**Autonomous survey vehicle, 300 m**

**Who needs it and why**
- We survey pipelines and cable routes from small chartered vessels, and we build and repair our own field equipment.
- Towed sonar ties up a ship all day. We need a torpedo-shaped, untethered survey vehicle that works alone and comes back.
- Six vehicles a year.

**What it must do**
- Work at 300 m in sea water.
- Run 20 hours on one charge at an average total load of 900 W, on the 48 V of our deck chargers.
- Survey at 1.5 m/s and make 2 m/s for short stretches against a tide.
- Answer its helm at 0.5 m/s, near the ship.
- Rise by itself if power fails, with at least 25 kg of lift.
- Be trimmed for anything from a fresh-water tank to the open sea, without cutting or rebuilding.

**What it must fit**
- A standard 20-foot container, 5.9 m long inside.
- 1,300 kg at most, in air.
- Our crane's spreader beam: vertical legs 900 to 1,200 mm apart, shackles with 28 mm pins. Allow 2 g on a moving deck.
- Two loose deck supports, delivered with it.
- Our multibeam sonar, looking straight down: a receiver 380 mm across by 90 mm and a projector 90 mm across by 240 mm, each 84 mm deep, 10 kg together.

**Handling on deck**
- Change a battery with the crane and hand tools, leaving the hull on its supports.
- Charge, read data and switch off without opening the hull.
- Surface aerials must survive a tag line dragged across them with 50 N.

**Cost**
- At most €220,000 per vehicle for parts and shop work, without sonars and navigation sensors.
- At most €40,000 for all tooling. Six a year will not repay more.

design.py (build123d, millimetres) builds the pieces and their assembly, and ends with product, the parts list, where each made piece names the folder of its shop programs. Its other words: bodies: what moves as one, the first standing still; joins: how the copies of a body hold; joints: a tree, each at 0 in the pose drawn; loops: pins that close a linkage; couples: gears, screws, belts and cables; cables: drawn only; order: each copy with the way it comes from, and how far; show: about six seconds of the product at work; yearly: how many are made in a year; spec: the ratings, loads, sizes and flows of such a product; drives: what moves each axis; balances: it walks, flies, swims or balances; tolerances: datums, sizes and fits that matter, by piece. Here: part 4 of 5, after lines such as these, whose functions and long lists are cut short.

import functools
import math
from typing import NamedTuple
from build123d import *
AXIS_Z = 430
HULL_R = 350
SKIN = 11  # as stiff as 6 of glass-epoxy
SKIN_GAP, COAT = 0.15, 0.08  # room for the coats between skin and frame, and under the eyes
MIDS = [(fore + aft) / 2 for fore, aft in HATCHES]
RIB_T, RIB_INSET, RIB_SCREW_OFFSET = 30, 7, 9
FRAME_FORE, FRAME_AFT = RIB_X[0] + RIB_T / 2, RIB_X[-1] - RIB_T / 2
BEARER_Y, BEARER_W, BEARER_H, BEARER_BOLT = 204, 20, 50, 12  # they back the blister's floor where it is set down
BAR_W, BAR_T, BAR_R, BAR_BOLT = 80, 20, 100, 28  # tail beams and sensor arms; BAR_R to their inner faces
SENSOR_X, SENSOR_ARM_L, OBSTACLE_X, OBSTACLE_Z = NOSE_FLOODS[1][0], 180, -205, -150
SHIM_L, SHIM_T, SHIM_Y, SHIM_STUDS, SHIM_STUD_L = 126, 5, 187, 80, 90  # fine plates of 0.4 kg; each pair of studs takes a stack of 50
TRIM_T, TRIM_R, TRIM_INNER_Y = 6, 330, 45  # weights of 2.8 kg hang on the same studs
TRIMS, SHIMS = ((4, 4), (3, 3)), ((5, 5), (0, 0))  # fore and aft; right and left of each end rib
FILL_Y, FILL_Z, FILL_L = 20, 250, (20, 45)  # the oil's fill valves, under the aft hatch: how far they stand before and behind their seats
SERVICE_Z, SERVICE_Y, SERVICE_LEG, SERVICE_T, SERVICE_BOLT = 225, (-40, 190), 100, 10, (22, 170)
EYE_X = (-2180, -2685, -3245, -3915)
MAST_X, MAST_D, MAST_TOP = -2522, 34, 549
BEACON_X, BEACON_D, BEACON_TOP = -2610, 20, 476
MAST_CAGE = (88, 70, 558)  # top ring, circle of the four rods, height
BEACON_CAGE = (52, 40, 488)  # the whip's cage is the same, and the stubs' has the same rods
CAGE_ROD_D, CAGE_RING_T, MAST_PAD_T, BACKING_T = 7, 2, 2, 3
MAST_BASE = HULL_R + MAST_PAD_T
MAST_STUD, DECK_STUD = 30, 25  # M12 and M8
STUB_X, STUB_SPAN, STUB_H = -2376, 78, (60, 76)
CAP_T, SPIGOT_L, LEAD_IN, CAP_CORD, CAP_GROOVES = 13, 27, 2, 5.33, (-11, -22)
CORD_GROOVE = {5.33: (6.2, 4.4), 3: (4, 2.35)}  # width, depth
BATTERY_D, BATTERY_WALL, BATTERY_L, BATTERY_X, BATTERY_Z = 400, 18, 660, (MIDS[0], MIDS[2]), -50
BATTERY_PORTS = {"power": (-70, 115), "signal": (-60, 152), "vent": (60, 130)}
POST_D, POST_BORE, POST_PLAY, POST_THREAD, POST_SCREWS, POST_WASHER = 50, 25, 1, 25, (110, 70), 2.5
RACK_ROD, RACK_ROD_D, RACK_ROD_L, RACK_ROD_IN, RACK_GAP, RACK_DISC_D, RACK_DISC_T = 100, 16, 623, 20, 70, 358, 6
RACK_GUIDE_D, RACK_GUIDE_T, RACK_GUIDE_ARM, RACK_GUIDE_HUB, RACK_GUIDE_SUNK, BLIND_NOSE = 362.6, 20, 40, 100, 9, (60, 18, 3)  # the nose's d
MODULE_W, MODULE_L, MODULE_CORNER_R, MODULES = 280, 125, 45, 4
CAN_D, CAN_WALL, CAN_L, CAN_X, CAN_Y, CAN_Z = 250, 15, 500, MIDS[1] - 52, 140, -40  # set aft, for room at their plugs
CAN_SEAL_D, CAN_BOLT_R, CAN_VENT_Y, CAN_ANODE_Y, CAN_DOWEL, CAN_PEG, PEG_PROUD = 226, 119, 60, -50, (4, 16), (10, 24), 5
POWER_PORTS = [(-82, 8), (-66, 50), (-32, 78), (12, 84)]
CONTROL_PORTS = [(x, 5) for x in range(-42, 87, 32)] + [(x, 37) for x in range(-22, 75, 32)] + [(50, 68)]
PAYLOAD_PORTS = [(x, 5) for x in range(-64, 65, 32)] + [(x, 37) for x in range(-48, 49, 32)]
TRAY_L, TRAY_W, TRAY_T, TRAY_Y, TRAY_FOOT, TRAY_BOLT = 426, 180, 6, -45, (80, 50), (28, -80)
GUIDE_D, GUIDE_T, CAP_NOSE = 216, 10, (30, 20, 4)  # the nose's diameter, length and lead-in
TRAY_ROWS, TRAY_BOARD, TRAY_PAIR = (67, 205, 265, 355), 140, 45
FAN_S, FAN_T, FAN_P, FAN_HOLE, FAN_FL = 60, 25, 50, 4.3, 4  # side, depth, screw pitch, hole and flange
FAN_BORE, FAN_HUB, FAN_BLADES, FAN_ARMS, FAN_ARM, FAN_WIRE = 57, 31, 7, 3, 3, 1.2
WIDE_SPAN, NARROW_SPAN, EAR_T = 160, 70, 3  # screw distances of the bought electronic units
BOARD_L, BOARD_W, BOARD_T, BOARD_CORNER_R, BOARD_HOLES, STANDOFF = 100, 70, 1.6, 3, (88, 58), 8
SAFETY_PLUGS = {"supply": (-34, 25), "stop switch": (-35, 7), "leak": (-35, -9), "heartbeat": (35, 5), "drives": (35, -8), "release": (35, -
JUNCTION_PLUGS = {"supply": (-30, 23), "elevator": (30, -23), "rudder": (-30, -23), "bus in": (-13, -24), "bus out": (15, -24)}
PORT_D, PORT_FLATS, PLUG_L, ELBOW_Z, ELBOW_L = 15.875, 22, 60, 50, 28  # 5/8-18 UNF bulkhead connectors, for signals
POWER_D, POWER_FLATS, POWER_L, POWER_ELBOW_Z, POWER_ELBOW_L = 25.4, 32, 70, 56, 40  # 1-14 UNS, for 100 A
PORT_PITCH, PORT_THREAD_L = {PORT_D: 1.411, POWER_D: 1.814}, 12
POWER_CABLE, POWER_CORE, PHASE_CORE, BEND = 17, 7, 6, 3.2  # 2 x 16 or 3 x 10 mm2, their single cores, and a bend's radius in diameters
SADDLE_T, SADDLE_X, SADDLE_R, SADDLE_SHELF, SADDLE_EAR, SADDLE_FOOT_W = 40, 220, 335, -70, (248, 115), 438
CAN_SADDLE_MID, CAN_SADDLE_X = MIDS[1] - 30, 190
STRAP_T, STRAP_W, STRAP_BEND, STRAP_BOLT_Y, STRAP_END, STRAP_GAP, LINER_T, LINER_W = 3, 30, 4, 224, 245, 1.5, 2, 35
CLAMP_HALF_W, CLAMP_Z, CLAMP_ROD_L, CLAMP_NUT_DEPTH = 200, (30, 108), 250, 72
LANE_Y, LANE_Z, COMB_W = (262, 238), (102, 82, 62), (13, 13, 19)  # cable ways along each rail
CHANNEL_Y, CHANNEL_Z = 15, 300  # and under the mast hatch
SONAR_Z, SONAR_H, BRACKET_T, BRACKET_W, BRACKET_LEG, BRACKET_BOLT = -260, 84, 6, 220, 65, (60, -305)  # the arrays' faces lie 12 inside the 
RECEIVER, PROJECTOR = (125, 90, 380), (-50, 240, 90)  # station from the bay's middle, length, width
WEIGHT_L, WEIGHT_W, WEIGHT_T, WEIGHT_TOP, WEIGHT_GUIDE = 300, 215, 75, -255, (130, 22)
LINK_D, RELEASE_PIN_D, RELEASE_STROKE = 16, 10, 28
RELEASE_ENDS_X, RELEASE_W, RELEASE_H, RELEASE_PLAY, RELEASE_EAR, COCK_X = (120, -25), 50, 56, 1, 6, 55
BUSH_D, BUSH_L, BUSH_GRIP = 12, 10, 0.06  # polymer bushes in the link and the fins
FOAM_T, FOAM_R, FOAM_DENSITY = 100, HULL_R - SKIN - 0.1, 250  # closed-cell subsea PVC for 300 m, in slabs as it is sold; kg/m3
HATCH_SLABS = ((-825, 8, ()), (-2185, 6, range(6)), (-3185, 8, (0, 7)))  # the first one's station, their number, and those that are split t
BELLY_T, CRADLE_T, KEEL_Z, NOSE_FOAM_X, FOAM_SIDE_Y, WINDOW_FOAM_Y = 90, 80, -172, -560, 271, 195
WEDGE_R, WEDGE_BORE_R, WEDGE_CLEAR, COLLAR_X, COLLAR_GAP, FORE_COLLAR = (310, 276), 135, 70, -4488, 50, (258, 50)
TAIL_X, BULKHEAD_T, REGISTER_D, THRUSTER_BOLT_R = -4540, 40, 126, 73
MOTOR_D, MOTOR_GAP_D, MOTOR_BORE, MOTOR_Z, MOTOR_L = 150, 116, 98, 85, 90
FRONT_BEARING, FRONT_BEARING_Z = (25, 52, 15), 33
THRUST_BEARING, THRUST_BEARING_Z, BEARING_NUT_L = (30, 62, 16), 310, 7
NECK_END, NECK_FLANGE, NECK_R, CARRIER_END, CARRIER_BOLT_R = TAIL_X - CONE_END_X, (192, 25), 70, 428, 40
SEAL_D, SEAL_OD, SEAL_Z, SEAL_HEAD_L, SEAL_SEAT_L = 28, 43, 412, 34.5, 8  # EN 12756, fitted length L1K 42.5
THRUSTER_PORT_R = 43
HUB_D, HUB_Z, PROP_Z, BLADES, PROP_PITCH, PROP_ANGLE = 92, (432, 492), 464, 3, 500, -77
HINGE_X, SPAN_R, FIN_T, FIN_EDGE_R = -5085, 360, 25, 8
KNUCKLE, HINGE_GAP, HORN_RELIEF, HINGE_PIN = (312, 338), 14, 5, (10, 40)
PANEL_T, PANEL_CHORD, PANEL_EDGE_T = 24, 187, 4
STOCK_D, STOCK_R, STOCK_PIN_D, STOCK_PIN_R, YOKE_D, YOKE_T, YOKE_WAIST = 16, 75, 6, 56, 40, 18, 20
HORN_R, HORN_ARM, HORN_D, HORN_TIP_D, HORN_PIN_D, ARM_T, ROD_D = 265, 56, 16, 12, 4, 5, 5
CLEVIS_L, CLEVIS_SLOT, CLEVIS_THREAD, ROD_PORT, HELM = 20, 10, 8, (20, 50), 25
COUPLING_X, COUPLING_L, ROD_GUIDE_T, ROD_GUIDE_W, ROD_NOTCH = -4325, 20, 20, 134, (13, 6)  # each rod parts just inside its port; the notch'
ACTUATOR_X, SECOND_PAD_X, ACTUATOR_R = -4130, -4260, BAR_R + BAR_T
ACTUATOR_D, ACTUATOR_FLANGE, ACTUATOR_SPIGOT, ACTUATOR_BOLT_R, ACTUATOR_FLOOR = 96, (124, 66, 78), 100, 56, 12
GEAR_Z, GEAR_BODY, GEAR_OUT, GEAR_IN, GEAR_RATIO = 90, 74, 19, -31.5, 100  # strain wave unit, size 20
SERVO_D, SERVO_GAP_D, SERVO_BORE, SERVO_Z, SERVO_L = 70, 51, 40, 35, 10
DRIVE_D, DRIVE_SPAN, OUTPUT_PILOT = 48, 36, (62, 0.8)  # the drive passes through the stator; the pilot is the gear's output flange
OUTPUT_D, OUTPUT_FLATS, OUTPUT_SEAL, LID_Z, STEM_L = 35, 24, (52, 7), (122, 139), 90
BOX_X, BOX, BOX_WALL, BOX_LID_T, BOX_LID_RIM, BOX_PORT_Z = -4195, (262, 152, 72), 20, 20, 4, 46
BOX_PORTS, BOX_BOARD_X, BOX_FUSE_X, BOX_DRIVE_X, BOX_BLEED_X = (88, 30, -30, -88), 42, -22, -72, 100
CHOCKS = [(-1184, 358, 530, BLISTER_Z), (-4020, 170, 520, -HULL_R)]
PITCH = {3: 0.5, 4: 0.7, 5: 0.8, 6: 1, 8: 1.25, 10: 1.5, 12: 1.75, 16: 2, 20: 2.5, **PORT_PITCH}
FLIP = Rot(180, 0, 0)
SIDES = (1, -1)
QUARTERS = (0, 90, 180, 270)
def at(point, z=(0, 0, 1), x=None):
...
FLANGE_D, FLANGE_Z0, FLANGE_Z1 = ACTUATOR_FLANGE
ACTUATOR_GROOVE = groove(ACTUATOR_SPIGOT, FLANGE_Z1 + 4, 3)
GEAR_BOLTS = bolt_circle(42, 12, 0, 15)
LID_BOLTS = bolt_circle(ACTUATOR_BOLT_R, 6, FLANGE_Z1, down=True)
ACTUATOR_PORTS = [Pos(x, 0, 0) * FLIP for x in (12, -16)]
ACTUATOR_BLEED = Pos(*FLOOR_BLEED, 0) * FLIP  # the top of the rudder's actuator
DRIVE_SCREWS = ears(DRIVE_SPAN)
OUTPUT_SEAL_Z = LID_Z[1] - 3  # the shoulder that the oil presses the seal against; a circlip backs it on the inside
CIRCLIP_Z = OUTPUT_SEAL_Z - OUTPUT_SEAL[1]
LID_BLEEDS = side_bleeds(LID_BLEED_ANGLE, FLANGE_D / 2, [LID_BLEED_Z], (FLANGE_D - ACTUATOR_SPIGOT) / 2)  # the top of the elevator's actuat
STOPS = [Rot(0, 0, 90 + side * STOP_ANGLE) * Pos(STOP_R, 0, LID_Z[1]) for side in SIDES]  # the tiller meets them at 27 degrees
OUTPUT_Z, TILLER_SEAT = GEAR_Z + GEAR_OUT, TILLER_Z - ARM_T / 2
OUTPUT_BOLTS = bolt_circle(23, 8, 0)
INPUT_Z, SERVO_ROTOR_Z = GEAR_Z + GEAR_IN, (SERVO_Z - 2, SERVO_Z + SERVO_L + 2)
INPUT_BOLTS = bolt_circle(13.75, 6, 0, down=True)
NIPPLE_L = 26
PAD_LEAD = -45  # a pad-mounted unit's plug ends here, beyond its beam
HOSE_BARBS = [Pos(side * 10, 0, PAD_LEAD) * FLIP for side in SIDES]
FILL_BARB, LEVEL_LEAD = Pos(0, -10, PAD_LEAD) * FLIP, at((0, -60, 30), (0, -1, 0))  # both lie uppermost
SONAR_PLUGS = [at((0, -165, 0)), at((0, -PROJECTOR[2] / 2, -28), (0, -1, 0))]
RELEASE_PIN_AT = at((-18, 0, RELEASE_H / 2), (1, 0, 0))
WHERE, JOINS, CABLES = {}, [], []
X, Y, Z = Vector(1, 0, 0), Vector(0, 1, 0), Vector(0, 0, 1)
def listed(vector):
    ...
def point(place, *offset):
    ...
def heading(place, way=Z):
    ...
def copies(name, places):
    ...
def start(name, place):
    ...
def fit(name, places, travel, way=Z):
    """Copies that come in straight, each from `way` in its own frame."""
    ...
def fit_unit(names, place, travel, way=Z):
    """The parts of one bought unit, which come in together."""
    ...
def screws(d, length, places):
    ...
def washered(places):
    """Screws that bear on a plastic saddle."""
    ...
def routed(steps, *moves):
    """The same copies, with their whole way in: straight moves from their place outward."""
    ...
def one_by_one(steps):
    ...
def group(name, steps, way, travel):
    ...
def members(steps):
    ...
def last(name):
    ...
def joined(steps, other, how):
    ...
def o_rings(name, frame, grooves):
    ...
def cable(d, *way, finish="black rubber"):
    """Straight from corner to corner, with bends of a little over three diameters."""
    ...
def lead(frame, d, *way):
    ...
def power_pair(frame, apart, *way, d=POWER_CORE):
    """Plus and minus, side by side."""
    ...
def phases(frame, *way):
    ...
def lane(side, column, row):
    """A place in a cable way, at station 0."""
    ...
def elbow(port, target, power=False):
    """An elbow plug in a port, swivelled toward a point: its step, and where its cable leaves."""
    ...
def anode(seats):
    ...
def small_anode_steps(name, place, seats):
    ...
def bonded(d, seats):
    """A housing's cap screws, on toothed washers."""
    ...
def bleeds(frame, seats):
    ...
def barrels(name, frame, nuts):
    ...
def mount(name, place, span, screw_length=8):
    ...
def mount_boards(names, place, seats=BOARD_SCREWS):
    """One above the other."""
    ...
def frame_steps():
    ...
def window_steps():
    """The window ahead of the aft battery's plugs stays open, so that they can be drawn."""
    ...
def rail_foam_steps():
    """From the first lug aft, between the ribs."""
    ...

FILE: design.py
def sonar_steps():
    bracket = Pos(MIDS[0], 0, SONAR_Z)
    bolts = within([bracket], BRACKET_BOLTS)
    steps = fit("Sonar bracket", bracket, 120, -Z) + washered(lifted(bolts, SADDLE_T)) + fit("Lock nut M10", [bolt * up(-BRACKET_T) * FLIP for bolt in bolts], 20)
    for name, (x, _, _), places in zip(("Sonar receiver", "Sonar projector"), (RECEIVER, PROJECTOR), SONAR_SCREWS):
        steps += fit(name, bracket * Pos(x, 0, 0), 150, -Z) + fit("Sonar screw", within([bracket], lifted(places, BRACKET_T)), 19)
    bearers = [at((MIDS[0], side * BEARER_Y, BLISTER_FLOOR + BEARER_H / 2), (0, side, 0)) for side in SIDES]
    return steps + routed(fit("Keel bearer", bearers, 0), Z * -80) + washered(within(bearers, lifted(BEARER_HOLES[0].places, SADDLE_T)))


def trim_steps():
    """With its hatch off, each stack is changed from above."""
    steps = []
    for rib, weights, plates in zip(RIBS[::5], TRIMS, SHIMS):
        for side, seat, heavy, fine in zip(SIDES, within([rib], SHIM_SEATS), weights, plates):
            studs, stack = within([seat], SHIM_SLOTS), heavy * TRIM_T + fine * SHIM_T
            hung = [seat * up((i + 0.5) * TRIM_T) * Rot(0, 90 - 90 * side, 0) * up(-TRIM_T / 2) for i in range(heavy)]
            steps += fit("Trim stud", lifted(studs, SHIM_STUD_L - 25), 28)
            for i, place in enumerate(hung):
                steps += routed(fit("Trim weight", place, 0), heading(seat) * (SHIM_STUD_L - 24 - i * TRIM_T), Z * 700)
            steps += routed(one_by_one(fit("Trim plate", [seat * up(heavy * TRIM_T + i * SHIM_T) for i in range(fine)], 0)), Z * 50, heading(seat) * 15, Z * 400)
            steps += fit("Washer M8", lifted(studs, stack), 60) + fit("Lock nut M8", lifted(studs, stack + 1.6), 60)
    return steps


RELEASE, RELEASE_BEAM = Pos(CAN_SADDLE_MID, 0, WEIGHT_TOP), Pos(CAN_SADDLE_MID, 0, RELEASE_BEAM_Z)
LATCH = RELEASE * up(RELEASE_PLAY)


def release_steps():
    guides = [RELEASE_BEAM * guide * up(BAR_T) * FLIP for guide in GUIDES]
    beam = start("Release beam", RELEASE_BEAM) + joined(fit("Weight guide pin", guides, 25), "Release beam-1", "press")
    return group("release", beam, -Z, 200) + washered(within([across(x, way) for x, way in zip(SADDLES_X[1], SIDES)], RELEASE_SEATS))


def weight_steps():
    """The release goes in and comes out through the weight's opening."""
    latch = fit("Release solenoid", LATCH, 200, -Z)
    latch[-1]["put"] += copies("Release pin", [LATCH * RELEASE_PIN_AT])
    latch += screws(6, 25, [RELEASE_BEAM * bolt * up(-RELEASE_EAR) * FLIP for bolt in RELEASE_BOLTS])
    bush = joined(fit("Link bush", RELEASE * at((-BUSH_L / 2, 0, LINK_PIN_Z), (1, 0, 0)), 15), "Weight link-1", "press")
    steps = group("weight", start("Drop weight", RELEASE * up(-WEIGHT_T)) + fit("Weight link", RELEASE, 30) + bush, -Z, 200)
    steps[-1]["aside"] = {"Release pin-1": [RELEASE_STROKE, 0, 0]}
    return latch + moving("weight", steps)


# The way of each cable along the rails
LANES = {
    "battery 1": lane(1, 0, 1), "battery 1 signal": lane(1, 1, 1), "charge": lane(1, 1, 0), "modem": lane(1, 0, 0), "log": lane(1, 0, 2),
    "main switch": lane(1, 1, 2) - Y * 4, "stop switch": lane(1, 1, 2) + Y * 4, "drives": lane(1, 0, 2), "drive signal": lane(1, 0, 0),
    "obstacle sonar": lane(-1, 0, 0), "receiver": lane(-1, 0, 1), "projector": lane(-1, 0, 2), "data": lane(-1, 1, 1),
    "battery 2": lane(-1, 1, 2), "battery 2 signal": lane(-1, 1, 0), "whip": lane(-1, 0, 0),
}
RACK_Z = -SPIGOT_L - RACK_GAP - RACK_DISC_T
PLUG_END = {}


def battery_loom(cap):
    (x, y), (sx, sy), (side, face) = BATTERY_PORTS["power"], BATTERY_PORTS["signal"], (10, 79)  # where the units' terminals lie
    power_pair(cap, X, (x, y, 1), (x, y, -78), (-55, face, -78))  # connector to contactor
    power_pair(cap, Y, (-side, 50, -72), (side, 50, -72))  # contactor to fuse
    lead(cap, 4, (-55, -5, -80), (-55, 21, -80))  # monitor to the contactor's coil
    lead(cap, 4, (sx + 4, sy, 1), (sx + 4, sy, -45), (sx + 4, -30, -45), (sx + 4, -30, RACK_Z + RACK_DISC_T + UNIT_SIZES["Cell monitor"][2]))  # enable and bus
    lead(cap, 2, (sx, sy, 1), (sx, sy, -38), (0, 0, -38), (0, -172, -38), (0, -172, -SPIGOT_L - 4))  # leak probe
    for i in range(MODULES):  # each module's power to the fuse, and its cell taps and thermistor to the monitor
        middle = RACK_Z - (i + 0.5) * MODULE_L
        module, monitor = ([(x, y, z), (x, RACK_LEAD_Y, z), (x, RACK_LEAD_Y, middle), (x, MODULE_W / 2, middle)] for x, y, z in ((18 + 10 * i, face, -75), (4.5 * i - 7, -5, -86)))
        power_pair(cap, X, *module, d=4.5)
        lead(cap, 4, *monitor)


def battery_steps(n, bay, way):
    """The ported cap faces the electronics and carries the rack."""
    tube = up(BATTERY_Z) * across(BATTERY_X[n - 1], way)
    cap, blind = within([tube], tube_ends(BATTERY_L))
    rods, disc = within([cap], RACK_RODS), cap * up(RACK_Z)
    rack = start("Battery cap", cap) + o_rings("Battery O-ring", cap, BATTERY_GROOVES) + fit("Vent plug", cap * Pos(*BATTERY_PORTS["vent"], CAP_T), 15)
    for kind, use in (("power", f"battery {n}"), ("signal", f"battery {n} signal")):
        plug, PLUG_END[use] = elbow(cap * Pos(*BATTERY_PORTS[kind], CAP_T), LANES[use], kind == "power")
        rack += plug
    rack += anode([cap * BATTERY_ANODE]) + joined(fit("Leak probe", cap * Pos(0, -172, -SPIGOT_L) * FLIP, 10), last("Battery cap"), "glue")
    rack += fit("Rack rod", lifted(rods, RACK_ROD_L - RACK_ROD_IN), RACK_ROD_IN + 4) + fit("Rack spacer", rods, 620)
    switching = start("Rack disc", disc)
    for name, (place, span) in RACK_UNITS.items():
        switching += mount(name, disc * place * up(RACK_DISC_T), span)
    rack += group(f"switching {n}", switching, heading(cap, -Z), 620)
    for i in range(MODULES):
        rack += fit("Cell module", disc * up(-(i + 1) * MODULE_L), 620, -Z)
    stack = RACK_GAP + MODULES * MODULE_L + 2 * RACK_DISC_T
    far = cap * up(-SPIGOT_L - stack)
    guided = start("Rack disc", far) + fit("Rack guide", far * FLIP, 20) + screws(5, 16, within([far * FLIP], lifted(RACK_GUIDE_SCREWS, -RACK_GUIDE_SUNK)))
    rack += group(f"guide {n}", guided, heading(cap, -Z), 50) + fit("Lock nut M16", lifted(rods, stack), 25)
    battery_loom(cap)
    closure = start("Blind cap", blind) + o_rings("Battery O-ring", blind, BATTERY_GROOVES) + anode([blind * BATTERY_ANODE])
    pack = start("Battery tube", tube) + group(f"rack {n}", rack, heading(cap), 700) + group(f"closure {n}", closure, heading(blind), 60)
    pack += bonded(6, within([cap, blind], lifted(BATTERY_BOLTS, CAP_T)))
    posts, length = within(RIBS[2 * bay:2 * bay + 2], [POST_SEAT]), POST_SCREWS[n - 1]
    steps = fit(("Long battery stop", "Short battery stop")[n - 1], posts, 30) + fit("Washer M12", lifted(posts, length - POST_THREAD - POST_WASHER), POST_L[n - 1])
    steps += fit(f"Screw M12x{length}", lifted(posts, length - POST_THREAD), POST_L[n - 1] + POST_THREAD + 5)
    straps = [Pos(x, 0, BATTERY_Z) * Rot(0, 0, 90) for x in SADDLES_X[bay]]
    feet = within(straps, [Pos(side * STRAP_BOLT_Y, 0, STRAP_FOOT + STRAP_T) for side in SIDES])
    steps += group(f"battery {n}", pack, Z, 650)
    for k, strap in enumerate(straps, 1):
        lined = joined(start("Battery strap", strap), last("Battery tube"), "clamp") + joined(fit("Strap liner", strap, 40, -Z), last("Battery strap"), "glue")
        steps += group(f"strap {n}.{k}", lined, Z, 450)
    return steps + fit("Strap washer", feet, 10) + screws(10, 35, lifted(feet, 2.5))


def service_steps():
    steps = start("Service bracket", SERVICE)
    for name, seat in zip(("Charge socket", "Data socket", "Main switch", "Stop switch"), SERVICE_SEATS.values()):
        steps += fit(name, SERVICE * seat, 15)
    return group("service", steps, X, 40) + fit("Screw M8x30", within([SERVICE], SERVICE_SCREWS), SERVICE_LEG + 30)


# name: length along the tray, screw distance, height
UNIT_SIZES = {
    "Cell monitor": (70, WIDE_SPAN, 25), "Battery contactor": (60, NARROW_SPAN, 40), "Battery fuse": (60, NARROW_SPAN, 35), "Thruster drive": (70, NARROW_SPAN, 34), "Branch fuse": (16, NARROW_SPAN, 22),
    "Fuse block": (60, NARROW_SPAN, 32), "Drive contactor": (60, NARROW_SPAN, 35), "Network switch": (60, NARROW_SPAN, 28), "Data store": (60, NARROW_SPAN, 28),
    "Power converter": (50, WIDE_SPAN, 30), "Inertial unit": (60, WIDE_SPAN, 35), "Sonar processor": (60, WIDE_SPAN, 35), "Computer": (110, WIDE_SPAN, 35),
}
TRAY_UNITS = {1: ("Fuse block", "Drive contactor", "Power converter", "Inertial unit", "Computer"), -1: ("Data store", "Network switch", "Power converter", "Sonar processor", "Computer")}
POWER_UNITS = ("Fuse block", "Drive contactor")
# Leads within each housing, from unit to unit or to a plug of the safety board
TRAY_LEADS = {
    1: [
        POWER_UNITS, ("Fuse block", "Power converter"), ("Power converter", "supply"), ("Power converter", "Inertial unit"), ("Power converter", "Computer"),
        ("Inertial unit", "Computer"), ("Computer", "heartbeat"), ("drives", "Drive contactor"),
    ],
    -1: [("Network switch", "Power converter"), ("Power converter", "Data store"), ("Power converter", "Sonar processor"), ("Power converter", "Computer"), ("Sonar processor", "Computer"), ("Computer", "Network switch"), ("Computer", "Data store")],
}
RADIOS = ("GNSS receiver", "Satellite modem", "Radio modem")
# Each housing's ports, in the order of their places: what it serves, and the units, radios or plugs of the safety board that its leads go to
POWER_USES = [("battery 2", "Fuse block"), ("drives", "Drive contactor"), ("charge", "Fuse block"), ("battery 1", "Fuse block")]
CONTROL_USES = [
    ("battery 2 signal", "Fuse block", "Computer", "leak"), ("control link", "Fuse block", "Computer", "leak"), ("release", "release"), ("main switch", "Fuse block"), ("log", "Inertial unit", "Power converter"),
    ("depth", "Computer"), ("stop switch", "Drive contactor", "stop switch"), ("battery 1 signal", "Fuse block", "Computer", "leak"), ("drive signal", "Computer"), ("modem", "Computer", "Power converter"),
]
PAYLOAD_USES = [
    ("receiver", "Sonar processor"), ("projector", "Sonar processor"), ("obstacle sonar", "Computer", "Power converter"), ("data", "Network switch"), ("payload link", "Network switch", "Power converter"),
    ("whip", "Satellite modem"), ("mast", "GNSS receiver", "Radio modem"), ("stubs", "Radio modem"), ("beacon", "Power converter"),
]
CAN_END = {}


def to_radio(name, x, side, z):
    """Down past the side of the stack, and into a card's edge."""
    edge, level = BOARD_L / 2, (RADIOS.index(name) + 1) * (STANDOFF + BOARD_T)
    return [(TRAY_BOARD + x, side * (edge + 25), z), (TRAY_BOARD + x, side * (edge + 25), level), (TRAY_BOARD + x, side * edge, level)]


def tray_lead(tray, port, k, target, stations, power):
    """From a connector, along over the units, and down onto its own."""
    x, y, z = point(tray.inverse() * port, 0, 0, -PORT_THREAD_L)
    if target in RADIOS:
        reach = 6 * k - 45 + 3 * RADIOS.index(target)
        lead(tray, 3, (x, y, z), (TRAY_BOARD + reach, y, z), *to_radio(target, reach, math.copysign(1, y), z))
        return
    tx, ty, top = stations[target]
    if power:
        power_pair(tray, X + Y, (x, y, z), (tx - 22 + 15 * k, y, z), (tx - 22 + 15 * k, ty, top))
    else:
        tx, ty = (tx - 22 + 5 * k, ty + math.copysign(22, y - ty)) if target in UNIT_SIZES else (tx, ty)
        lead(tray, 3, (x, y, z), (tx, y, z), (tx, ty, top))


def tray_loom(tray, side, stations):
    for k, ends in enumerate(TRAY_LEADS[side]):
        a, b = (stations[name] + (name in UNIT_SIZES) * Vector(8 * (k % 2), 5 * k - 18, 0) for name in ends)
        way = a, (a.X, a.Y, 62 + 4.5 * k), (b.X, b.Y, 62 + 4.5 * k), b
        if ends == POWER_UNITS:
            power_pair(tray, X, *way)
        else:
            lead(tray, 4, *way)
    for k, name in enumerate(RADIOS if side < 0 else ()):  # supply and data of each radio
        x, _, top = stations["Computer"] + X * 6 * k
        lead(tray, 3, (x, 60, top), (x, 60, 55 + 4 * k), *to_radio(name, 28 - 4 * k, 1, 55 + 4 * k))


def leak_steps(tray, cap, *way):
    """The probe lies at the lowest point of the housing; its lead comes up round the tray's edge."""
    low, (x, y, z) = -TRAY_FOOT[1] - 7, way[0]
    edge = math.copysign(TRAY_W / 2 + 3, y)
    lead(tray, 2, (4, 0, low), (x, 0, low), (x, edge, -8), (x, edge, z), *way)
    return joined(fit("Leak probe", tray * at((0, 0, low), (1, 0, 0)), 10), last(cap), "glue")


def fan_steps(tray):
    """It blows up through the tray, and carries the units' heat to the tube's wall. Its nuts go in through its open corners."""
    fan, low = tray * Pos(TRAY_BOARD, 0, -TRAY_T) * FLIP, -TRAY_T - FAN_WIRE / 2
    converter, edge = TRAY_ROWS[1] - UNIT_SIZES["Power converter"][0] / 2, TRAY_W / 2 + 5
    lead(tray, FAN_WIRE, (TRAY_BOARD, FAN_S / 2 + 12, low), (TRAY_BOARD, edge, low - 4), (TRAY_BOARD, edge, 15), (converter - 20, FAN_S, 15), (converter, FAN_S, 15))
    nuts = bolt_circle(FAN_P / math.sqrt(2), 4, FAN_FL, 45)
    steps = fit_unit(("Fan frame", "Fan rotor", "Fan leads"), fan, 30) + screws(4, 16, within([tray], FAN_SCREWS))
    return steps + [{"put": copies("Lock nut M4", [seat]), "path": [listed(heading(seat) * 8), listed(heading(seat, X) * 15)]} for seat in within([fan], nuts)]


def can_steps(side):
    """All leads go through the cap that carries the tray, so that it is wired and tried on the bench."""
    tube = Pos(0, side * CAN_Y, CAN_Z) * across(CAN_X, 1)
    cap, blind = within([tube], tube_ends(CAN_L))
    tray, guide = cap * at((0, TRAY_Y, -SPIGOT_L), (0, 1, 0), (0, 0, -1)), cap * up(-SPIGOT_L - TRAY_L) * Rot(0, 180, 0)
    chassis = start("Electronics tray", tray) + fan_steps(tray) + mount_boards(["Safety board"] if side > 0 else RADIOS, tray * TRAY_BOARD_AT)
    stations = {name: point(TRAY_BOARD_AT, *xy, STANDOFF + BOARD_T) for name, xy in SAFETY_PLUGS.items()}
    for name, place in zip(TRAY_UNITS[side], TRAY_NARROW + TRAY_WIDE):
        chassis += mount(name, tray * place, UNIT_SIZES[name][1])
        stations[name] = point(place, 0, 0, UNIT_SIZES[name][2])
    tray_loom(tray, side, stations)
    bolts = within([guide], GUIDE_SCREWS)
    chassis += fit("Tray guide", guide, 20) + screws(6, 25, bolts) + fit("Lock nut M6", [bolt * up(-GUIDE_T - TRAY_T) * FLIP for bolt in bolts], 15)
    name = "Control cap" if side > 0 else "Payload cap"
    closure = start(name, cap) + o_rings("Electronics O-ring", cap, CAN_GROOVES)
    for uses, places in ((POWER_USES, POWER_PORTS), (CONTROL_USES, CONTROL_PORTS)) if side > 0 else [(PAYLOAD_USES, PAYLOAD_PORTS)]:
        for k, ((use, *targets), place) in enumerate(zip(uses, places, strict=True)):
            port, power = cap * Pos(*place, CAP_T), uses is POWER_USES
            closure += fit("Power connector" if power else "Depth sensor" if use == "depth" else "Coaxial connector" if targets[0] in RADIOS else "Straight connector", port, 15)
            CAN_END[use] = point(port, 0, 0, POWER_L if power else PLUG_L)
            for target in targets:
                tray_lead(tray, port, k, target, stations, power)
    if side > 0:
        closure += leak_steps(tray, name, stations["leak"] + Z * 15, stations["leak"])
    else:  # its signal goes by the link cable
        link = point(tray.inverse() * cap, *PAYLOAD_PORTS[4], CAP_T - PORT_THREAD_L) - Z * 3
        closure += leak_steps(tray, name, (28, link.Y, link.Z), link)
    closure += anode([cap * CAN_ANODE]) + group(f"tray {side}", chassis, -X, 30) + fit("Tray screw, thread lock", within([cap], lifted(TRAY_SEATS, TRAY_T)), 19)
    end = start("Electronics cap", blind) + o_rings("Electronics O-ring", blind, CAN_GROOVES) + fit("Vent plug", blind * Pos(0, CAN_VENT_Y, CAP_T), 15) + anode([blind * up(CAP_T)])
    steps = start("Electronics tube", tube) + joined(fit("Cap dowel", cap * DOWEL_SEAT * up(-CAN_DOWEL[1] / 2), 12), last("Electronics tube"), "press")
    steps += group(f"closure {side}", closure, X, 500) + group(f"end {side}", end, -X, 60) + bonded(5, within([cap, blind], lifted(CAN_BOLTS, CAP_T)))
    peg = Pos(SADDLES_X[1][0], side * CAN_Y, CAN_Z - CAN_D / 2 + PEG_PROUD - CAN_PEG[1])
    built, put = group(f"housing {side}", steps, Z, 0)
    return joined(fit("Housing peg", peg, 25), "Electronics saddle-1", "press") + [built] + routed([put], Z * 100, Y * -12 * side, Z * 450)


def clamp_steps():
    nuts = [Pos(x, 0, CLAMP_Z[1]) for x in SADDLES_X[1]]
    steps = fit("Clamp rod", lifted(nuts, 18), 90) + fit("Electronics clamp", [across(x, 1) for x in SADDLES_X[1]], 350, Y)
    return steps + fit("Washer M10", nuts, 25) + fit("Lock nut M10", lifted(nuts, 2), 25)


def pad_screws(pad):
    return screws(8, 30, within([pad], lifted(PAD_THREADS.places, BAR_T)))


NOSE = at((0, 0, 0), (1, 0, 0), (0, 0, 1))


def nose_steps():
    steps = fit("Nose tie", NOSE * up(FRAME_FORE), 60) + screws(16, 55, RIBS[0] * up(RIB_T / 2))
    for angle, name in ((0, "Acoustic modem"), (180, "Doppler log")):
        arm, pad = round_hull(0, angle, BAR_R), round_hull(SENSOR_X, angle, ACTUATOR_R)
        steps += group(name.lower(), start("Sensor arm", arm) + fit(name, pad, 60) + pad_screws(pad), heading(arm), 300)
        steps += screws(10, 50, within([arm], lifted(ARM_HOLES[1].places, RIB_T)))
    steps += joined(fit("Nose foam", across(NOSE_FOAM_X, 1), 600), "Nose tie-1", "glue") + fit("Nose rib", NOSE_RIB, 300)
    return steps + joined(fit("Obstacle sonar", across(OBSTACLE_X, 1), 200), "Nose tie-1", "clamp")


ROTOR = TAIL * Rot(0, 0, PROP_ANGLE)


def thruster_steps():
    shaft = start("Propeller shaft", ROTOR) + joined(fit("Shaft key", ROTOR * KEY_SEATS[0], 10), "Propeller shaft-1", "press")
    shaft += joined(fit("Rotor hub", ROTOR, 200, -Z), "Propeller shaft-1", "glue") + joined(fit("Thruster rotor", ROTOR * up(ROTOR_Z[0]), 200, -Z), "Rotor hub-1", "glue")
    steps = start("Bearing housing", TAIL) + o_rings("Bearing housing O-ring", TAIL, [NECK_GROOVE]) + group("shaft", shaft, X, 350)
    for z in (THRUST_BEARING_Z, THRUST_BEARING_Z + THRUST_BEARING[2]):
        steps += fit_unit(("Thrust bearing inner ring", "Thrust bearing outer ring"), TAIL * up(z), 220)
    steps += fit("Bearing nut", ROTOR * up(THRUST_END), 200) + fit("Seal spacer", ROTOR, 200) + fit("Face seal head", TAIL * up(SEAL_Z), 150)
    carrier = start("Seal carrier", TAIL) + o_rings("Seal carrier O-ring", TAIL, [CARRIER_GROOVE]) + fit("Face seal seat", TAIL * up(SEAL_Z), 100, -Z)
    steps += group("carrier", carrier, -X, 200)
    steps += screws(6, 60, within([TAIL], lifted(CARRIER_BOLTS, CARRIER_L - CARRIER_SUNK)))
    case = start("Motor case", TAIL) + joined(fit("Thruster stator", TAIL * up(MOTOR_Z), 160), "Motor case-1", "glue") + bleeds(TAIL, CASE_BLEEDS[1].places)
    steps += group("case", case, X, 220) + screws(6, 40, within([TAIL], lifted(NECK_BOLTS, NECK_FLANGE[1])))
    steps += fit_unit(("Front bearing inner ring", "Front bearing outer ring"), TAIL * up(FRONT_BEARING_Z), 40, -Z)
    cover = start("Motor cover", TAIL) + o_rings("Motor cover O-ring", TAIL, [COVER_GROOVE])
    for name, port in zip(("Power connector", "Straight connector", "Hose nipple"), THRUSTER_PORTS):
        cover += fit(name, TAIL * port, 15)
    steps += group("cover", cover, X, 40) + screws(6, 30, within([TAIL], lifted(CASE_BOLTS, -7)))
    JOINS.extend([["Front bearing inner ring-1", "Propeller shaft-1", "press"], ["Face seal head-1", "Propeller shaft-1", "press"], ["Face seal seat-1", "Seal carrier-1", "press"]])
    r, coils = THRUSTER_PORT_R, MOTOR_Z - 7.5
    phases(TAIL, (0, -r, 6), (0, -r, 57), (0, -65, coils))
    lead(TAIL, 4, (r, 0, 6), (r, 0, 57), (65, 0, coils))  # Hall sensors
    return steps

def propeller_steps():
    blades = within([ROTOR], BLADE_PLACES)
    hub = start("Propeller hub", ROTOR) + joined(fit("Propeller blade", blades, 40), "Propeller hub-1", "glue") + screws(6, 50, within([ROTOR], lifted(BLADE_BOLTS, -7)))
    steps = fit("Hub ring", ROTOR * up(HUB_SEAT), 100) + joined(fit("Shaft key", ROTOR * KEY_SEATS[1], 10), "Propeller shaft-1", "press") + group("propeller", hub, -X, 120)
    steps += fit("Propeller washer", ROTOR * up(HUB_Z[1]), 30) + fit("Lock nut M16", ROTOR * up(HUB_Z[1] + 6), 30)
    return steps + moving("propeller", small_anode_steps("Hub anode", ROTOR * up(HUB_Z[1]), HUB_ANODE_SCREWS))


def blade_frame(angle):
    return Rot(angle, 0, 0) * at((HINGE_X, 0, 0), (0, -1, 0), (1, 0, 0))


def tail_steps():
    steps = start("Tail bulkhead", TAIL) + group("thruster", thruster_steps(), -X, 100) + screws(10, 55, within([TAIL], [bolt * up(-BULKHEAD_T) * FLIP for bolt in THRUSTER_BOLTS]))
    steps += anode([TAIL * TAIL_ANODE]) + propeller_steps()
    for angle in QUARTERS:
        fin = blade_frame(angle)
        bushes = [fin * at((0, r, 0), (0, way, 0)) for r, way in zip(KNUCKLE, (-1, 1))]
        steps += group(f"fin {angle}", start("Fin", fin) + barrels("Fin nut", fin, FIN_NUTS) + joined(fit("Hinge bush", bushes, 12), last("Fin"), "press"), heading(fin, Y), 200)
    return steps + screws(10, 55, within([TAIL], [bolt * up(-BULKHEAD_T - FIN_GROOVE_Z) * FLIP for bolt in FIN_BOLTS]))


BODIES = {"hull": []}
HELMS = {"elevator": 90, "rudder": 180}


def moving(body, steps):
    BODIES.setdefault(body, []).extend(members(steps))
    return steps


def actuator_steps(name):
    foot = round_hull(ACTUATOR_X, HELMS[name], ACTUATOR_R)
    gear, tiller, rotor_body = foot * up(GEAR_Z), f"{name} tiller", f"{name} rotor"
    steps = start("Actuator housing", foot) + o_rings("Actuator O-ring", foot, [ACTUATOR_GROOVE])
    steps += fit("Straight connector", foot * ACTUATOR_PORTS[0], 15) + fit("Hose nipple", foot * ACTUATOR_PORTS[1], 12) + bleeds(foot, [ACTUATOR_BLEED])
    steps += joined(fit("Servo stator", foot * up(SERVO_Z), 70), last("Actuator housing"), "glue") + mount_boards(["Servo drive"], foot * up(ACTUATOR_FLOOR), DRIVE_SCREWS)
    drive = [{"put": [copies(part, [gear])[0] for part in ("Gear case", "Gear output", "Gear input")]}]
    BODIES[tiller], BODIES[rotor_body] = [last("Gear output")], [last("Gear input")]
    hub = fit("Servo hub", foot, 30, -Z) + screws(3, 10, within([gear], lifted(INPUT_BOLTS, 6 - GEAR_IN)))
    drive += moving(rotor_body, hub + joined(fit("Servo rotor", foot * up(SERVO_ROTOR_Z[0]), 30, -Z), last("Servo hub"), "glue"))
    stem = foot * up(OUTPUT_Z + 10 - STEM_L)
    output = start("Output shaft", foot) + joined(fit("Encoder stem", stem, 12, -Z), last("Output shaft"), "press") + joined(fit("Encoder magnet", stem * up(-3), 10, -Z), last("Encoder stem"), "glue")
    drive += moving(tiller, group(f"{name} output", output, heading(foot), 100) + screws(4, 12, within([foot], lifted(OUTPUT_BOLTS, OUTPUT_Z + 7))))
    steps += group(f"{name} gear", drive, heading(foot), 80) + screws(3, 16, within([gear], lifted(GEAR_BOLTS, 8)))
    lid = start("Actuator lid", foot)
    lid += joined(fit("Output seal", foot * up(OUTPUT_SEAL_Z) * FLIP, 70), last("Actuator lid"), "press")  # its lip faces the oil, which stands above the sea
    lid += joined(fit("Seal circlip", foot * up(CIRCLIP_Z) * FLIP, 60), last("Actuator lid"), "snap") + bleeds(foot, LID_BLEEDS[1].places)
    lid += joined(fit("Stop pin", within([foot], lifted(STOPS, -11)), 15), last("Actuator lid"), "press")
    steps += group(f"{name} lid", lid, heading(foot), 80) + screws(4, 20, within([foot], lifted(LID_BOLTS, FLANGE_Z1 - FLANGE_Z0)))
    top = foot * up(TILLER_SEAT + ARM_T)
    steps += moving(tiller, fit("Tiller", foot * up(TILLER_SEAT), 20) + fit("Tiller washer", top, 10) + fit("Tiller screw, thread lock", top * up(2), 19))
    lead(foot, 4, (12, 0, ACTUATOR_FLOOR), (12, 0, ACTUATOR_FLOOR + STANDOFF))  # supply and bus
    lead(foot, 4, (DRIVE_D / 2 - 2, 0, ACTUATOR_FLOOR + STANDOFF + BOARD_T), (29, 0, SERVO_Z - 5))  # phases and Hall sensors
    return group(f"{name} actuator", steps, heading(foot), 90) + pad_screws(foot) + link_steps(name)


def pin_steps(body, eye):
    return moving(body, fit("Clevis pin", eye, 20) + joined(fit("Clevis clip", eye * up(-5.825), 12, X), last("Clevis pin"), "snap"))


def rod_eyes(name, x):
    return {f"{name} rod {k}": round_hull(x, HELMS[name], HORN_R) * Pos(0, side * HORN_ARM, 0) for k, side in enumerate(SIDES, 1)}


def threaded_end(eye, name):
    """A rod with its clevis locked on; the eye's x runs along the rod."""
    return start(name, eye * at((ROD_END, 0, 0), (1, 0, 0))) + fit("Thin nut M5", eye * at((CLEVIS_L, 0, 0), (1, 0, 0)), 15, -Z) + fit("Clevis", eye, 30, -X)


def link_steps(name):
    """The links are pinned to their tiller on the bench, and stay there when the shells come off."""
    guide = round_hull(ROD_GUIDE_X, HELMS[name], ACTUATOR_R) * at((0, 0, 0), (1, 0, 0))
    steps = fit("Rod guide", guide, 30, Y) + screws(8, 40, within([guide], lifted(ROD_GUIDE_SEATS, BAR_T)))
    for body, place in rod_eyes(name, ACTUATOR_X).items():
        eye = place * Rot(0, 0, 180)
        coupling = eye * at((ACTUATOR_X - COUPLING_X - COUPLING_L / 2, 0, 0), (1, 0, 0))
        link = threaded_end(eye, "Tiller link") + fit("Thin nut M5", coupling * FLIP, 20, -Z) + fit("Coupling nut", coupling, 15)
        built, put = group(f"{body} link", link, -X, 0)
        steps += moving(body, [built]) + routed([put], X * -25, heading(eye) * 40) + pin_steps(body, eye)
    return steps


JUNCTION = Pos(BOX_X, 0, ACTUATOR_R)


def junction_loom():
    wall, z, top = BOX[1] / 2 - PORT_THREAD_L, BOX_PORT_Z, BOX_WALL + STANDOFF + BOARD_T
    side, end = NARROW_SPAN / 2 - 6, BOX_DRIVE_X + UNIT_SIZES["Thruster drive"][0] / 2  # the drive's terminals
    power_pair(JUNCTION, X, (BOX_PORTS[3], wall, z), (BOX_PORTS[3], side, z))
    phases(JUNCTION, (BOX_PORTS[3], -side, z), (BOX_PORTS[3], -wall, z))
    lead(JUNCTION, 4, (BOX_PORTS[2], -wall, z), (BOX_PORTS[2], -side - 15, z), (end - 5, -side, z))  # Hall sensors
    fuse, (x, y) = UNIT_SIZES["Branch fuse"][0] / 2, JUNCTION_PLUGS["supply"]
    power_pair(JUNCTION, Y, (end, 15, z - 13), (BOX_FUSE_X - fuse, 15, z - 13))  # as heavy as the rail, as far as the fuse
    power_pair(JUNCTION, Y, (BOX_FUSE_X + fuse, y, top + 10), (BOX_BOARD_X + x, y, top + 10), (BOX_BOARD_X + x, y, top), d=3)
    lead(JUNCTION, 2, (BOX_PORTS[2], wall, z), (BOX_PORTS[2], wall - 20, z), (BOX_PORTS[1] - 5, wall - 20, z), (BOX_PORTS[1] - 5, wall, z))  # oil level
    ends = {"elevator": (BOX_PORTS[0], -wall), "rudder": (BOX_PORTS[1], -wall), "bus in": (BOX_PORTS[1], wall), "bus out": (end, -10)}
    for name, start_at in ends.items():
        x, y = JUNCTION_PLUGS[name]
        lead(JUNCTION, 4, (*start_at, z), (BOX_BOARD_X + x, y, z), (BOX_BOARD_X + x, y, top))


def junction_steps():
    steps = start("Junction box", JUNCTION) + mount_boards(["Junction board"], JUNCTION * BOX_BOARD_AT) + mount("Thruster drive", JUNCTION * BOX_DRIVE_AT, NARROW_SPAN, 16)
    steps += mount("Branch fuse", JUNCTION * BOX_FUSE_AT, NARROW_SPAN, 16)
    for name, ports in (("Elbow connector", BOX_OUTLETS[:3]), ("Power elbow", BOX_OUTLETS[3:]), ("Power connector", [BOX_INLET]), ("Straight connector", [BOX_BUS, BOX_LEVEL]), ("Hose nipple", [BOX_OIL])):
        steps += fit(name, within([JUNCTION], ports), 15)
    junction_loom()
    seats = within([JUNCTION], lifted(LID_SCREWS, BOX_LID_T))
    steps += fit("Lid seal", JUNCTION * up(BOX[2] - CORD_GROOVE[3][1] + 1.5), 10) + fit("Junction lid", JUNCTION * up(BOX[2]), 30) + fit("Washer M5", seats, 10) + screws(5, 30, lifted(seats, 1))
    steps += bleeds(JUNCTION * up(BOX[2]), [BOX_BLEED])
    return group("junction", steps, Z, 30) + screws(8, 30, within([JUNCTION], lifted(BOX_FEET, BAR_T)))


COMPENSATORS = [round_hull(x, 270, ACTUATOR_R) for x in BEAM_PADS]


def beam_steps():
    loads = [junction_steps(), actuator_steps("elevator"), actuator_steps("rudder"), sum((fit("Compensator", pad, 60) + pad_screws(pad) for pad in COMPENSATORS), [])]
    steps = []
    for angle, load in zip(QUARTERS, loads):
        beam = round_hull(0, angle, BAR_R)
        built, put = group(f"beam {angle}", start("Tail beam", beam) + load, -X, 0)
        steps += [built] + routed([put], X * -12, heading(beam) * 350)  # past the heads of the knees' screws
    steps += fit("Fill valve", within([RIBS[5]], FILL_SEATS), FILL_L[1] + 5)
    steps += [{"put": copies("Screw M10x50", within([RIBS[5]], lifted(BAR_BOLTS, RIB_T / 2))), "path": [listed(X * 70), listed(Z * 600)]}]
    for angle in (90, 180):
        holder = "End rib-2"
        for i, name in enumerate(("Wedge foam", "Wedge foam", "Aft wedge foam")):
            steps += joined(fit(name, Rot(angle, 0, 0) * across(FRAME_AFT - i * FOAM_T, -1), 300, (X + Y).normalized()), holder, "glue")
            holder = last(name)
    steps += joined(fit("Fore collar foam", across(COLLAR_X + FOAM_T + FORE_COLLAR[1], -1), 180), "Tail beam-1", "glue")
    return steps + joined(fit("Collar foam", within(TURNS, [across(COLLAR_X + FOAM_T, -1)]), 130), "Fore collar foam-1", "glue")


def skin_screws(holes):
    return fit("Skin screw", [place for one in holes if one.kind in ("sink", "slot") for place in one.places], 25)


def under(place, across_corners):
    """A nut's seat on the inside of the skin."""
    return place * up(-SKIN - across_corners**2 / 8 / (HULL_R - 50)) * FLIP


def skin_nuts(places):
    seats = [under(place, 16) for place in places]
    return fit("Washer M8", seats, 18) + fit("Lock nut M8", lifted(seats, 1.6), 18)


def shell_steps():
    whip = start("Upper aft shell", Pos()) + fit("Whip pad", WHIP_AT, 20) + fit("Whip backing", WHIP_AT, 20, -Z)
    whip += fit_unit(("Whip base", "Whip aerial"), WHIP_AT, 30) + skin_nuts([WHIP_AT]) + cage_steps("Beacon", WHIP_AT * up(MAST_PAD_T), BEACON_RODS)
    chin = start("Lower fore shell", Pos()) + joined(fit("Sonar window", PANE_AT, 60, -Z), "Lower fore shell-1", "glue")
    steps = group("lower fore shell", chin, -Z, 400) + skin_screws(LOWER_FORE_HOLES) + fit("Lower aft shell", Pos(), 400, -Z) + skin_screws(LOWER_AFT_HOLES)
    steps += fit("Upper fore shell", Pos(), 520) + skin_screws(UPPER_FORE_HOLES) + group("upper aft shell", whip, Z, 520) + skin_screws(UPPER_AFT_HOLES)
    steps += fit("Cone panel", TURNS, 150, Vector(0, -1, 1).normalized()) + skin_screws([sunk(within(TURNS, CONE_PANEL_HOLES[0].places))])
    ring = start("Nose cap", NOSE) + joined(fit("Tow ring", NOSE, 40), "Nose cap-1", "weld")
    return steps + group("tow ring", ring, X, 70)


def helm_steps():
    """Each rod goes in at its port and is screwed home in its link's coupling. Its length is set outside, at the horn's clevis."""
    eyes = {body: eye for name in HELMS for body, eye in rod_eyes(name, HINGE_X).items()}
    steps = [step for body, eye in eyes.items() for step in moving(body, group(body, threaded_end(eye, "Pushrod"), -X, 800))]
    yoke, stock = (blade_frame(angle) * Rot(-90, 0, 0) for angle in HELMS.values())
    cross = moving("elevator", start("Elevator yoke", yoke)) + fit("Root bearing", yoke, 110) + moving("rudder", fit("Rudder stock", stock, 120))
    for name, washer, frame in (("elevator", "Yoke washer", yoke), ("rudder", "Washer M16", stock)):
        cross += moving(name, fit(washer, within([frame], tube_ends(2 * BARREL_END)), 60))
    hinges = []
    for name, angle in HELMS.items():
        for kind, frame in (("Horn panel", blade_frame(angle)), ("Control panel", blade_frame(angle + 180))):
            part = fit(kind, frame, 70, Y)
            part += joined(fit("Stock pin", frame * Pos(0, STOCK_PIN_R, -PANEL_T / 2), 30), last(kind), "press")
            if kind == "Horn panel":
                part += fit("Horn", frame * Pos(0, HORN_R, 0), 90) + joined(fit("Horn pin", frame * at((-PANEL_T / 2, HORN_R, 0), (1, 0, 0)), 30), last(kind), "press")
            else:
                part += small_anode_steps("Panel anode", frame * PANEL_ANODE_AT, [Pos()])
            cross += moving(name, part)
            hinges += moving(name, fit("Hinge screw", frame * HINGE_SEAT, 70))
    steps += group("control panels", cross, -X, 100) + hinges
    return steps + [step for body, eye in eyes.items() for step in pin_steps(body, eye)]


def cradle_steps():
    slabs = [across(CAN_SADDLE_MID + (i - 2) * CRADLE_T, 1) for i in range(4)]
    return joined(joined(one_by_one(fit("Cradle foam", slabs, 400, -Y)), "Rail-1", "glue"), "Rail-2", "glue")


def belly_steps():
    steps = []
    for x, count, way in ((SADDLES_X[0][1], 2, -1), (SADDLES_X[2][0], 2, 1), (SADDLES_X[2][0], 4, -1), (SADDLES_X[2][1], 1, -1)):
        name, thickness = ("Thin belly foam", BELLY_T) if way > 0 else ("Belly foam", FOAM_T)
        for i in range(count):
            steps += fit(name, across(x, way) * up(SADDLE_T / 2 + i * thickness), 400, -Y)
    steps[:1] = routed(steps[:1], X * -15, Z * -400)  # over the heads of the sonar bracket's bolts
    joined(joined(steps, "Rail-1", "glue"), "Rail-2", "glue")
    return steps + [step for k in (2, 3) for step in joined(fit("Keel foam", RIBS[k] * up(RIB_T / 2), 200, -Y), f"Lifting rib-{k}", "glue")]


def cage_steps(name, place, rods):
    """Four rods stand on a pad, and their screws pull on the plate behind the skin."""
    kind, height = ("Mast", MAST_CAGE[2]) if name == "Mast" else ("Beacon", BEACON_CAGE[2])
    feet, top = within([place], rods), height - MAST_BASE
    steps = fit(f"{kind} cage rod", feet, 20) + screws(4, 25, [foot * up(-MAST_PAD_T - SKIN - BACKING_T) * FLIP for foot in feet])
    return steps + fit(f"{name} cage ring", place * up(top), 20) + fit("Cage screw, thread lock", lifted(feet, top + CAGE_RING_T), 12)


def mast_steps():
    steps = fit("Mast pad", up(HULL_R), 20) + fit("Mast backing", up(HULL_R), 20, -Z)
    for name, x in (("Mast", MAST_X), ("Beacon", BEACON_X)):
        steps += fit(name, Pos(x, 0, MAST_BASE), 35) + fit("Lock nut M12", under(round_hull(x, 0), 21), 20)
    steps += fit("Stub aerials", round_hull(STUB_X, 0), 30) + skin_nuts([round_hull(x, 0) for x in (STUB_X, STUB_X + STUB_SPAN)])
    return steps + [step for name, (x, rods) in CAGES.items() for step in cage_steps(name, Pos(x, 0, MAST_BASE), rods)]


def hatch_steps():
    steps = []
    for k, (name, eyes) in enumerate((("Fore hatch", ()), ("Mast hatch", EYE_X[:2]), ("Aft hatch", EYE_X[2:]))):
        eyes = [round_hull(x, 0) for x in eyes]
        cover = start(name, Pos()) + fit("Eye bolt", lifted(eyes, COAT), 30) + skin_nuts(eyes) + (mast_steps() if k == 1 else [])
        first, count, split = HATCH_SLABS[k]
        for i in range(count):
            halves = [across(first - (i + 0.5) * FOAM_T, way) for way in SIDES]
            slab = fit("Split hatch foam", halves, 250, -Y) if i in split else fit("Hatch foam", halves[0] * up(-FOAM_T / 2), 250, -Y)
            cover += joined(slab, f"{name}-1", "glue")
        steps += group(name.lower(), cover, Z, 400) + skin_screws(HATCH_HOLES[k])
    return steps


LOOP = [(60, 145), (225, 145), (190, 225)]  # the slack of the leads to the mast hatch, for lifting it


def harness():
    def turn(use, d, layer=0):
        """Where a cable has left its housing's plug far enough to turn aside."""
        return CAN_END[use] + X * (BEND * d + 0.5 + 9 * layer)

    def along(use, x, *way, d=8, layer=0):
        """From a housing's plug to its cable way, along that to a station, and on."""
        corner = turn(use, d, layer)
        cable(d, CAN_END[use], corner, LANES[use] + X * corner.X, LANES[use] + X * x, *way)

    pad, stud = ACTUATOR_R + PAD_LEAD, MAST_BASE - MAST_STUD
    along("modem", SENSOR_X, (SENSOR_X, 0, 40), (SENSOR_X, 0, pad))
    along("log", SENSOR_X - 60, (SENSOR_X, 0, -40), (SENSOR_X, 0, -pad))
    along("obstacle sonar", NOSE_FOAM_X - 27, (NOSE_FOAM_X - 27, 0, OBSTACLE_Z), (OBSTACLE_X, 0, OBSTACLE_Z), layer=2)
    for use in ("battery 1", "battery 2"):
        along(use, PLUG_END[use].X, PLUG_END[use], d=POWER_CABLE)
        along(f"{use} signal", PLUG_END[f"{use} signal"].X, PLUG_END[f"{use} signal"], layer=2)
    for use, d, layer, drop in (("charge", POWER_CABLE, 0, 0), ("data", 8, 3, 55), ("main switch", 6, 2, 100), ("stop switch", 6, 3, 100)):
        end = point(SERVICE * SERVICE_SEATS[use], 0, 0, -PORT_THREAD_L)
        along(use, end.X + (22 if use == "main switch" else 0), (end.X, end.Y, LANES[use].Z + drop), end, d=d, layer=layer)
    x, y, z = point(Pos(MIDS[0] + RECEIVER[0], 0, SONAR_Z) * SONAR_PLUGS[0], 0, 0, 35)
    along("receiver", x, (x, -LANE_Y[0], -130), (x, y, z + 30), (x, y, z))
    x, y, z = point(Pos(MIDS[0] + PROJECTOR[0], 0, SONAR_Z) * SONAR_PLUGS[1], 0, 0, 35)
    along("projector", x, (x, -LANE_Y[0], -150), (x, -150, z), (x, y, z), layer=1)
    inlet = point(JUNCTION * BOX_INLET, 0, 0, POWER_L)
    along("drives", FRAME_AFT - 60, inlet + Y * 60, inlet, d=POWER_CABLE)
    inlet = point(JUNCTION * BOX_BUS, 0, 0, PLUG_L)
    along("drive signal", FRAME_AFT - 30, inlet + Y * 40, inlet, layer=1)
    along("whip", FRAME_AFT - 35, (FRAME_AFT - 110, -150, 240), point(WHIP_AT, 0, 0, -55), point(WHIP_AT, 0, 0, -DECK_STUD), d=6)
    for k, (use, x, z) in enumerate((("mast", MAST_X, stud), ("stubs", STUB_X + STUB_SPAN, HULL_R - DECK_STUD), ("beacon", BEACON_X, stud))):
        corner, y = turn(use, 6, k + 1), (k - 1) * CHANNEL_Y
        loop = [(corner.X, -across_hull, height) for across_hull, height in LOOP]
        cable(6, CAN_END[use], corner, *loop, (corner.X, y, CHANNEL_Z), *([(x + 45, y, CHANNEL_Z)] if y else []), (x, 0, CHANNEL_Z), (x, 0, z))
    corner = turn("release", 8)
    cable(8, CAN_END["release"], corner, (corner.X, 0, RELEASE_CABLE_Z + 90), (corner.X, 0, RELEASE_CABLE_Z), point(LATCH, RELEASE_ENDS_X[0], 0, RELEASE_H / 2))
    cable(10, CAN_END["control link"], turn("control link", 10), turn("payload link", 10), CAN_END["payload link"])
    gap = Vector(0, -70, 70)  # between the top and the near tail beam
    outlets = within([JUNCTION], BOX_OUTLETS)
    feet = [round_hull(ACTUATOR_X, angle, ACTUATOR_R) for angle in HELMS.values()]
    ports = [foot * ACTUATOR_PORTS[0] for foot in feet] + [TAIL * THRUSTER_PORTS[1]]
    for outlet, port, straight, detour in zip(outlets, ports, (55, 40, 160), ([(ports[0].position.X, 0, 58)], [], [])):
        plug = point(outlet, ELBOW_L, 0, ELBOW_Z)
        cable(8, plug, plug - Z * 20, gap + X * plug.X, *detour, point(port, 0, 0, PLUG_L + straight), point(port, 0, 0, PLUG_L))
    plug, end = point(outlets[3], POWER_ELBOW_L, 0, POWER_ELBOW_Z), point(TAIL * THRUSTER_PORTS[0], 0, 0, POWER_L)
    cable(POWER_CABLE, plug, plug - Z * 26, (plug.X, end.Y, end.Z), end)
    nipples = [foot * ACTUATOR_PORTS[1] for foot in feet] + [JUNCTION * BOX_OIL, TAIL * THRUSTER_PORTS[2]]
    detours = [[], [], [(BOX_X, 65, 65), (BOX_X + BOX_PORTS[0], 135, 100)], []]
    for barb, nipple, detour in zip(within(COMPENSATORS, HOSE_BARBS), nipples, detours):
        cable(6, barb.position, point(barb, 0, 0, 35), *detour, point(nipple, 0, 0, NIPPLE_L + 33), point(nipple, 0, 0, NIPPLE_L), finish="clear")
    level = point(JUNCTION * BOX_LEVEL, 0, 0, PLUG_L)
    for side, pad, seat, x in zip(SIDES, COMPENSATORS, FILL_SEATS, (FRAME_AFT - 38, BOX_X - 5)):
        barb, valve, switch = pad * FILL_BARB, point(RIBS[5] * seat, 0, 0, -FILL_L[1]), pad * LEVEL_LEAD
        cable(6, barb.position, point(barb, 0, 0, 22), point(barb, 0, 45, 22), (x, 112, 75), (x, 112, FILL_Z), valve - X * 23, valve, finish="clear")
        plug = level + X * side * 3
        cable(4, switch.position, point(switch, 0, 0, 30), plug + Y * 25, plug)


vehicle = frame_steps() + window_steps() + beam_steps() + nose_steps() + trim_steps() + sonar_steps() + cradle_steps() + release_steps() + battery_steps(1, 0, -1) + battery_steps(2, 2, 1) + service_steps()
vehicle += can_steps(1) + can_steps(-1) + clamp_steps() + belly_steps() + rail_foam_steps()
vehicle += group("tail", tail_steps(), -X, 120) + one_by_one(screws(10, 60, within([TAIL], BAR_BOLTS))) + shell_steps() + helm_steps() + weight_steps() + hatch_steps()
ORDER = [{"put": [copies(name, [Pos(chock[0], 0, -AXIS_Z)])[0] for name, chock in zip(("Fore chock", "Aft chock"), CHOCKS)]}] + group("vehicle", vehicle, Z, 100)
JOINS += [["Lower fore shell-1", "Fore chock-1", "rests"], ["Lower aft shell-1", "Aft chock-1", "rests"]]
BODIES["release pin"] = ["Release pin-1"]
BODIES.update({f"fan {n}": [f"Fan rotor-{n}"] for n in (1, 2)})
BODIES["propeller"] += [
    *(f"{name}-{k + 1}" for name in (
        "Propeller shaft", "Shaft key", "Rotor hub", "Thruster rotor", "Thrust bearing inner ring", "Front bearing inner ring", "Bearing nut", "Seal spacer", "Face seal head", "Hub ring", "Propeller hub", "Propeller blade", "Screw M6x50", "Propeller washer",
    ) for k in range(len(WHERE[name]))),
    last("Lock nut M16"),
]
harness()


# What each piece is

ORANGE, ANODISED, BRIGHT = "#f4480a paint", "dark grey anodised aluminium", "stainless steel 316"
ALUMINIUM = "aluminium 6061-T6"


def made(material, finish, *names):
    return {name: {"folder": name.lower().replace(" ", "_"), "material": material, "finish": finish} for name in names}


def bought(what, finish=BRIGHT, grams=None, *threads, **more):
    return {"bought": what, "finish": finish, **({"grams": grams} if grams else {}), **({"threads": sum(threads, [])} if threads else {}), **more}


def stainless(what, finish=BRIGHT):
    return bought(what, finish, material=BRIGHT)


def stud(d, z0, z1, place=Pos(), pitch=None, male=True):
    return [{"male": male, "d": d, "pitch": pitch or PITCH[d], "from": listed(point(place, 0, 0, z0)), "to": listed(point(place, 0, 0, z1))}]


def tapped(*sets):
    return [thread for holes in sets for place in holes.places for thread in stud(holes.d, 0, -holes.depth, place, male=False)]


def o_ring_piece(bore, cord):
    """By its free size; it is drawn stretched onto its groove."""
    return bought(f"O-ring {bore} x {cord}, NBR 70", "black rubber", material="rubber NBR")


PORT_THREAD, POWER_THREAD, BARREL_THREAD = stud(PORT_D, 0, -PORT_THREAD_L), stud(POWER_D, 0, -PORT_THREAD_L), stud(10, 7, -7, male=False)
PAD_TAPS = tapped(PAD_THREADS)
GEAR, SERVO = "strain wave reducer, hollow unit 20, 100 to 1, 40 N m, bore 21", "frameless brushless servo motor 70 x 10, bore 40, 0.75 N m, 48 V, Hall sensors"
MOTOR = "frameless torque motor 150 x 90, bore 98, 32 N m, 48 V, Hall sensors"
ANGULAR, FACE_SEAL = "angular contact ball bearing 7206, 30 x 62 x 16", "mechanical face seal 28 x 43, EN 12756, carbon on silicon carbide"
SOLENOID = "subsea release, 24 V 6 W holding magnet, pin in polymer bushes drawn by a 450 N spring, stroke 28, cocked by a key, position switch, locked out of the water by its pressure bolt"
WHIP, FAN = "Iridium whip aerial, 300 m", "axial fan 60 x 60 x 25, 24 V, 38 m3/h"
UNITS = {
    "Cell monitor": ("battery management unit, 13 cells, protection, thermistors, pre-charge, enable input, CAN", 250), "Battery contactor": ("two-pole contactor 48 V 100 A", 430),
    "Battery fuse": ("fuse 100 A 58 V in its holder, with return bar", 150), "Thruster drive": ("brushless motor drive 48 V 100 A, CAN, Hall inputs, pressure tolerant", 400),
    "Branch fuse": ("fuse 15 A 58 V, breaking 2 kA, pressure tolerant, in its holder, with return bar", 40),
    "Fuse block": ("fuse block 48 V 100 A, two packs in through power-path switches, charge inlet with pilot, 6 out, terminals for the enable loop", 400), "Drive contactor": ("contactor 48 V 100 A with pre-charge, 24 V coil", 430),
    "Network switch": ("Ethernet switch, 8 ports, 24 V 5 W", 200), "Data store": ("solid state store 4 TB, 12 V 4 W", 200), "Power converter": ("isolated converter 48 V to 24 V and 12 V, 300 W", 600),
    "Inertial unit": ("inertial navigation unit, 24 V 12 W", 900), "Sonar processor": ("multibeam sonar processor 24 V 40 W", 700), "Computer": ("fanless computer 24 V 25 W, serial, CAN and Ethernet", 1000),
}

SIGNAL_PLUG, POWER_PLUG = "stainless wet-mate bulkhead connector 5/8-18 UNF, 8 contacts of 10 A", "stainless wet-mate bulkhead connector 1-14 UNS, 3 contacts of 100 A and a pilot"

PIECES = {
    **made("PVC", ORANGE, "Upper fore shell", "Lower fore shell", "Upper aft shell", "Lower aft shell", "Fore hatch", "Mast hatch", "Aft hatch", "Cone panel"),
    **made("phenolic laminate", ORANGE, "Fin"),
    **made(ALUMINIUM, ORANGE, "Control panel", "Horn panel", "Seal carrier"),
    **made(ALUMINIUM, "aluminium", "End rib", "Lifting rib", "Knee", "Keel bearer", "Nose rib", "Service bracket", "Tail beam", "Sensor arm", "Release beam", "Tail bulkhead", "Rotor hub", "Servo hub", "Rack disc"),
    **made(ALUMINIUM, "light grey paint", "Rail", "Stringer"),
    **made(ALUMINIUM, ANODISED, "Battery tube", "Battery cap", "Blind cap", "Electronics tube", "Electronics cap", "Control cap", "Payload cap"),

    **made(ALUMINIUM, ANODISED, "Motor case", "Motor cover", "Bearing housing", "Actuator housing", "Actuator lid", "Propeller hub", "Junction box"),
    **made("aluminium 5052-H32", "aluminium", "Electronics tray"),
    **made(BRIGHT, BRIGHT, "Lifting lug", "Lifting beam", "Nose tie", "Tow ring", "Sonar bracket", "Battery strap", "Weight link", "Propeller shaft", "Seal spacer", "Rudder stock", "Elevator yoke", "Pushrod", "Tiller link", "Tiller", "Output shaft"),
    **made(BRIGHT, BRIGHT, "Mast pad", "Mast backing", "Whip pad", "Whip backing", "Mast cage rod", "Beacon cage rod", "Mast cage ring", "Beacon cage ring", "Stub cage ring"),
    **made(BRIGHT, ORANGE, "Nose cap", "Horn"),
    **made("mild steel S235", "dark grey paint", "Drop weight", "Trim weight"),
    **made(BRIGHT, BRIGHT, "Trim plate"),
    **made("HDPE", "white plastic", "Fore saddle", "Aft saddle", "Electronics saddle", "Electronics clamp", "Long battery stop", "Short battery stop"),
    **made("acetal (POM)", "black plastic", "Tray guide", "Rack guide", "Rod guide", "Root bearing"),
    **made("rubber CR", "#f4480a rubber", "Sonar window"),
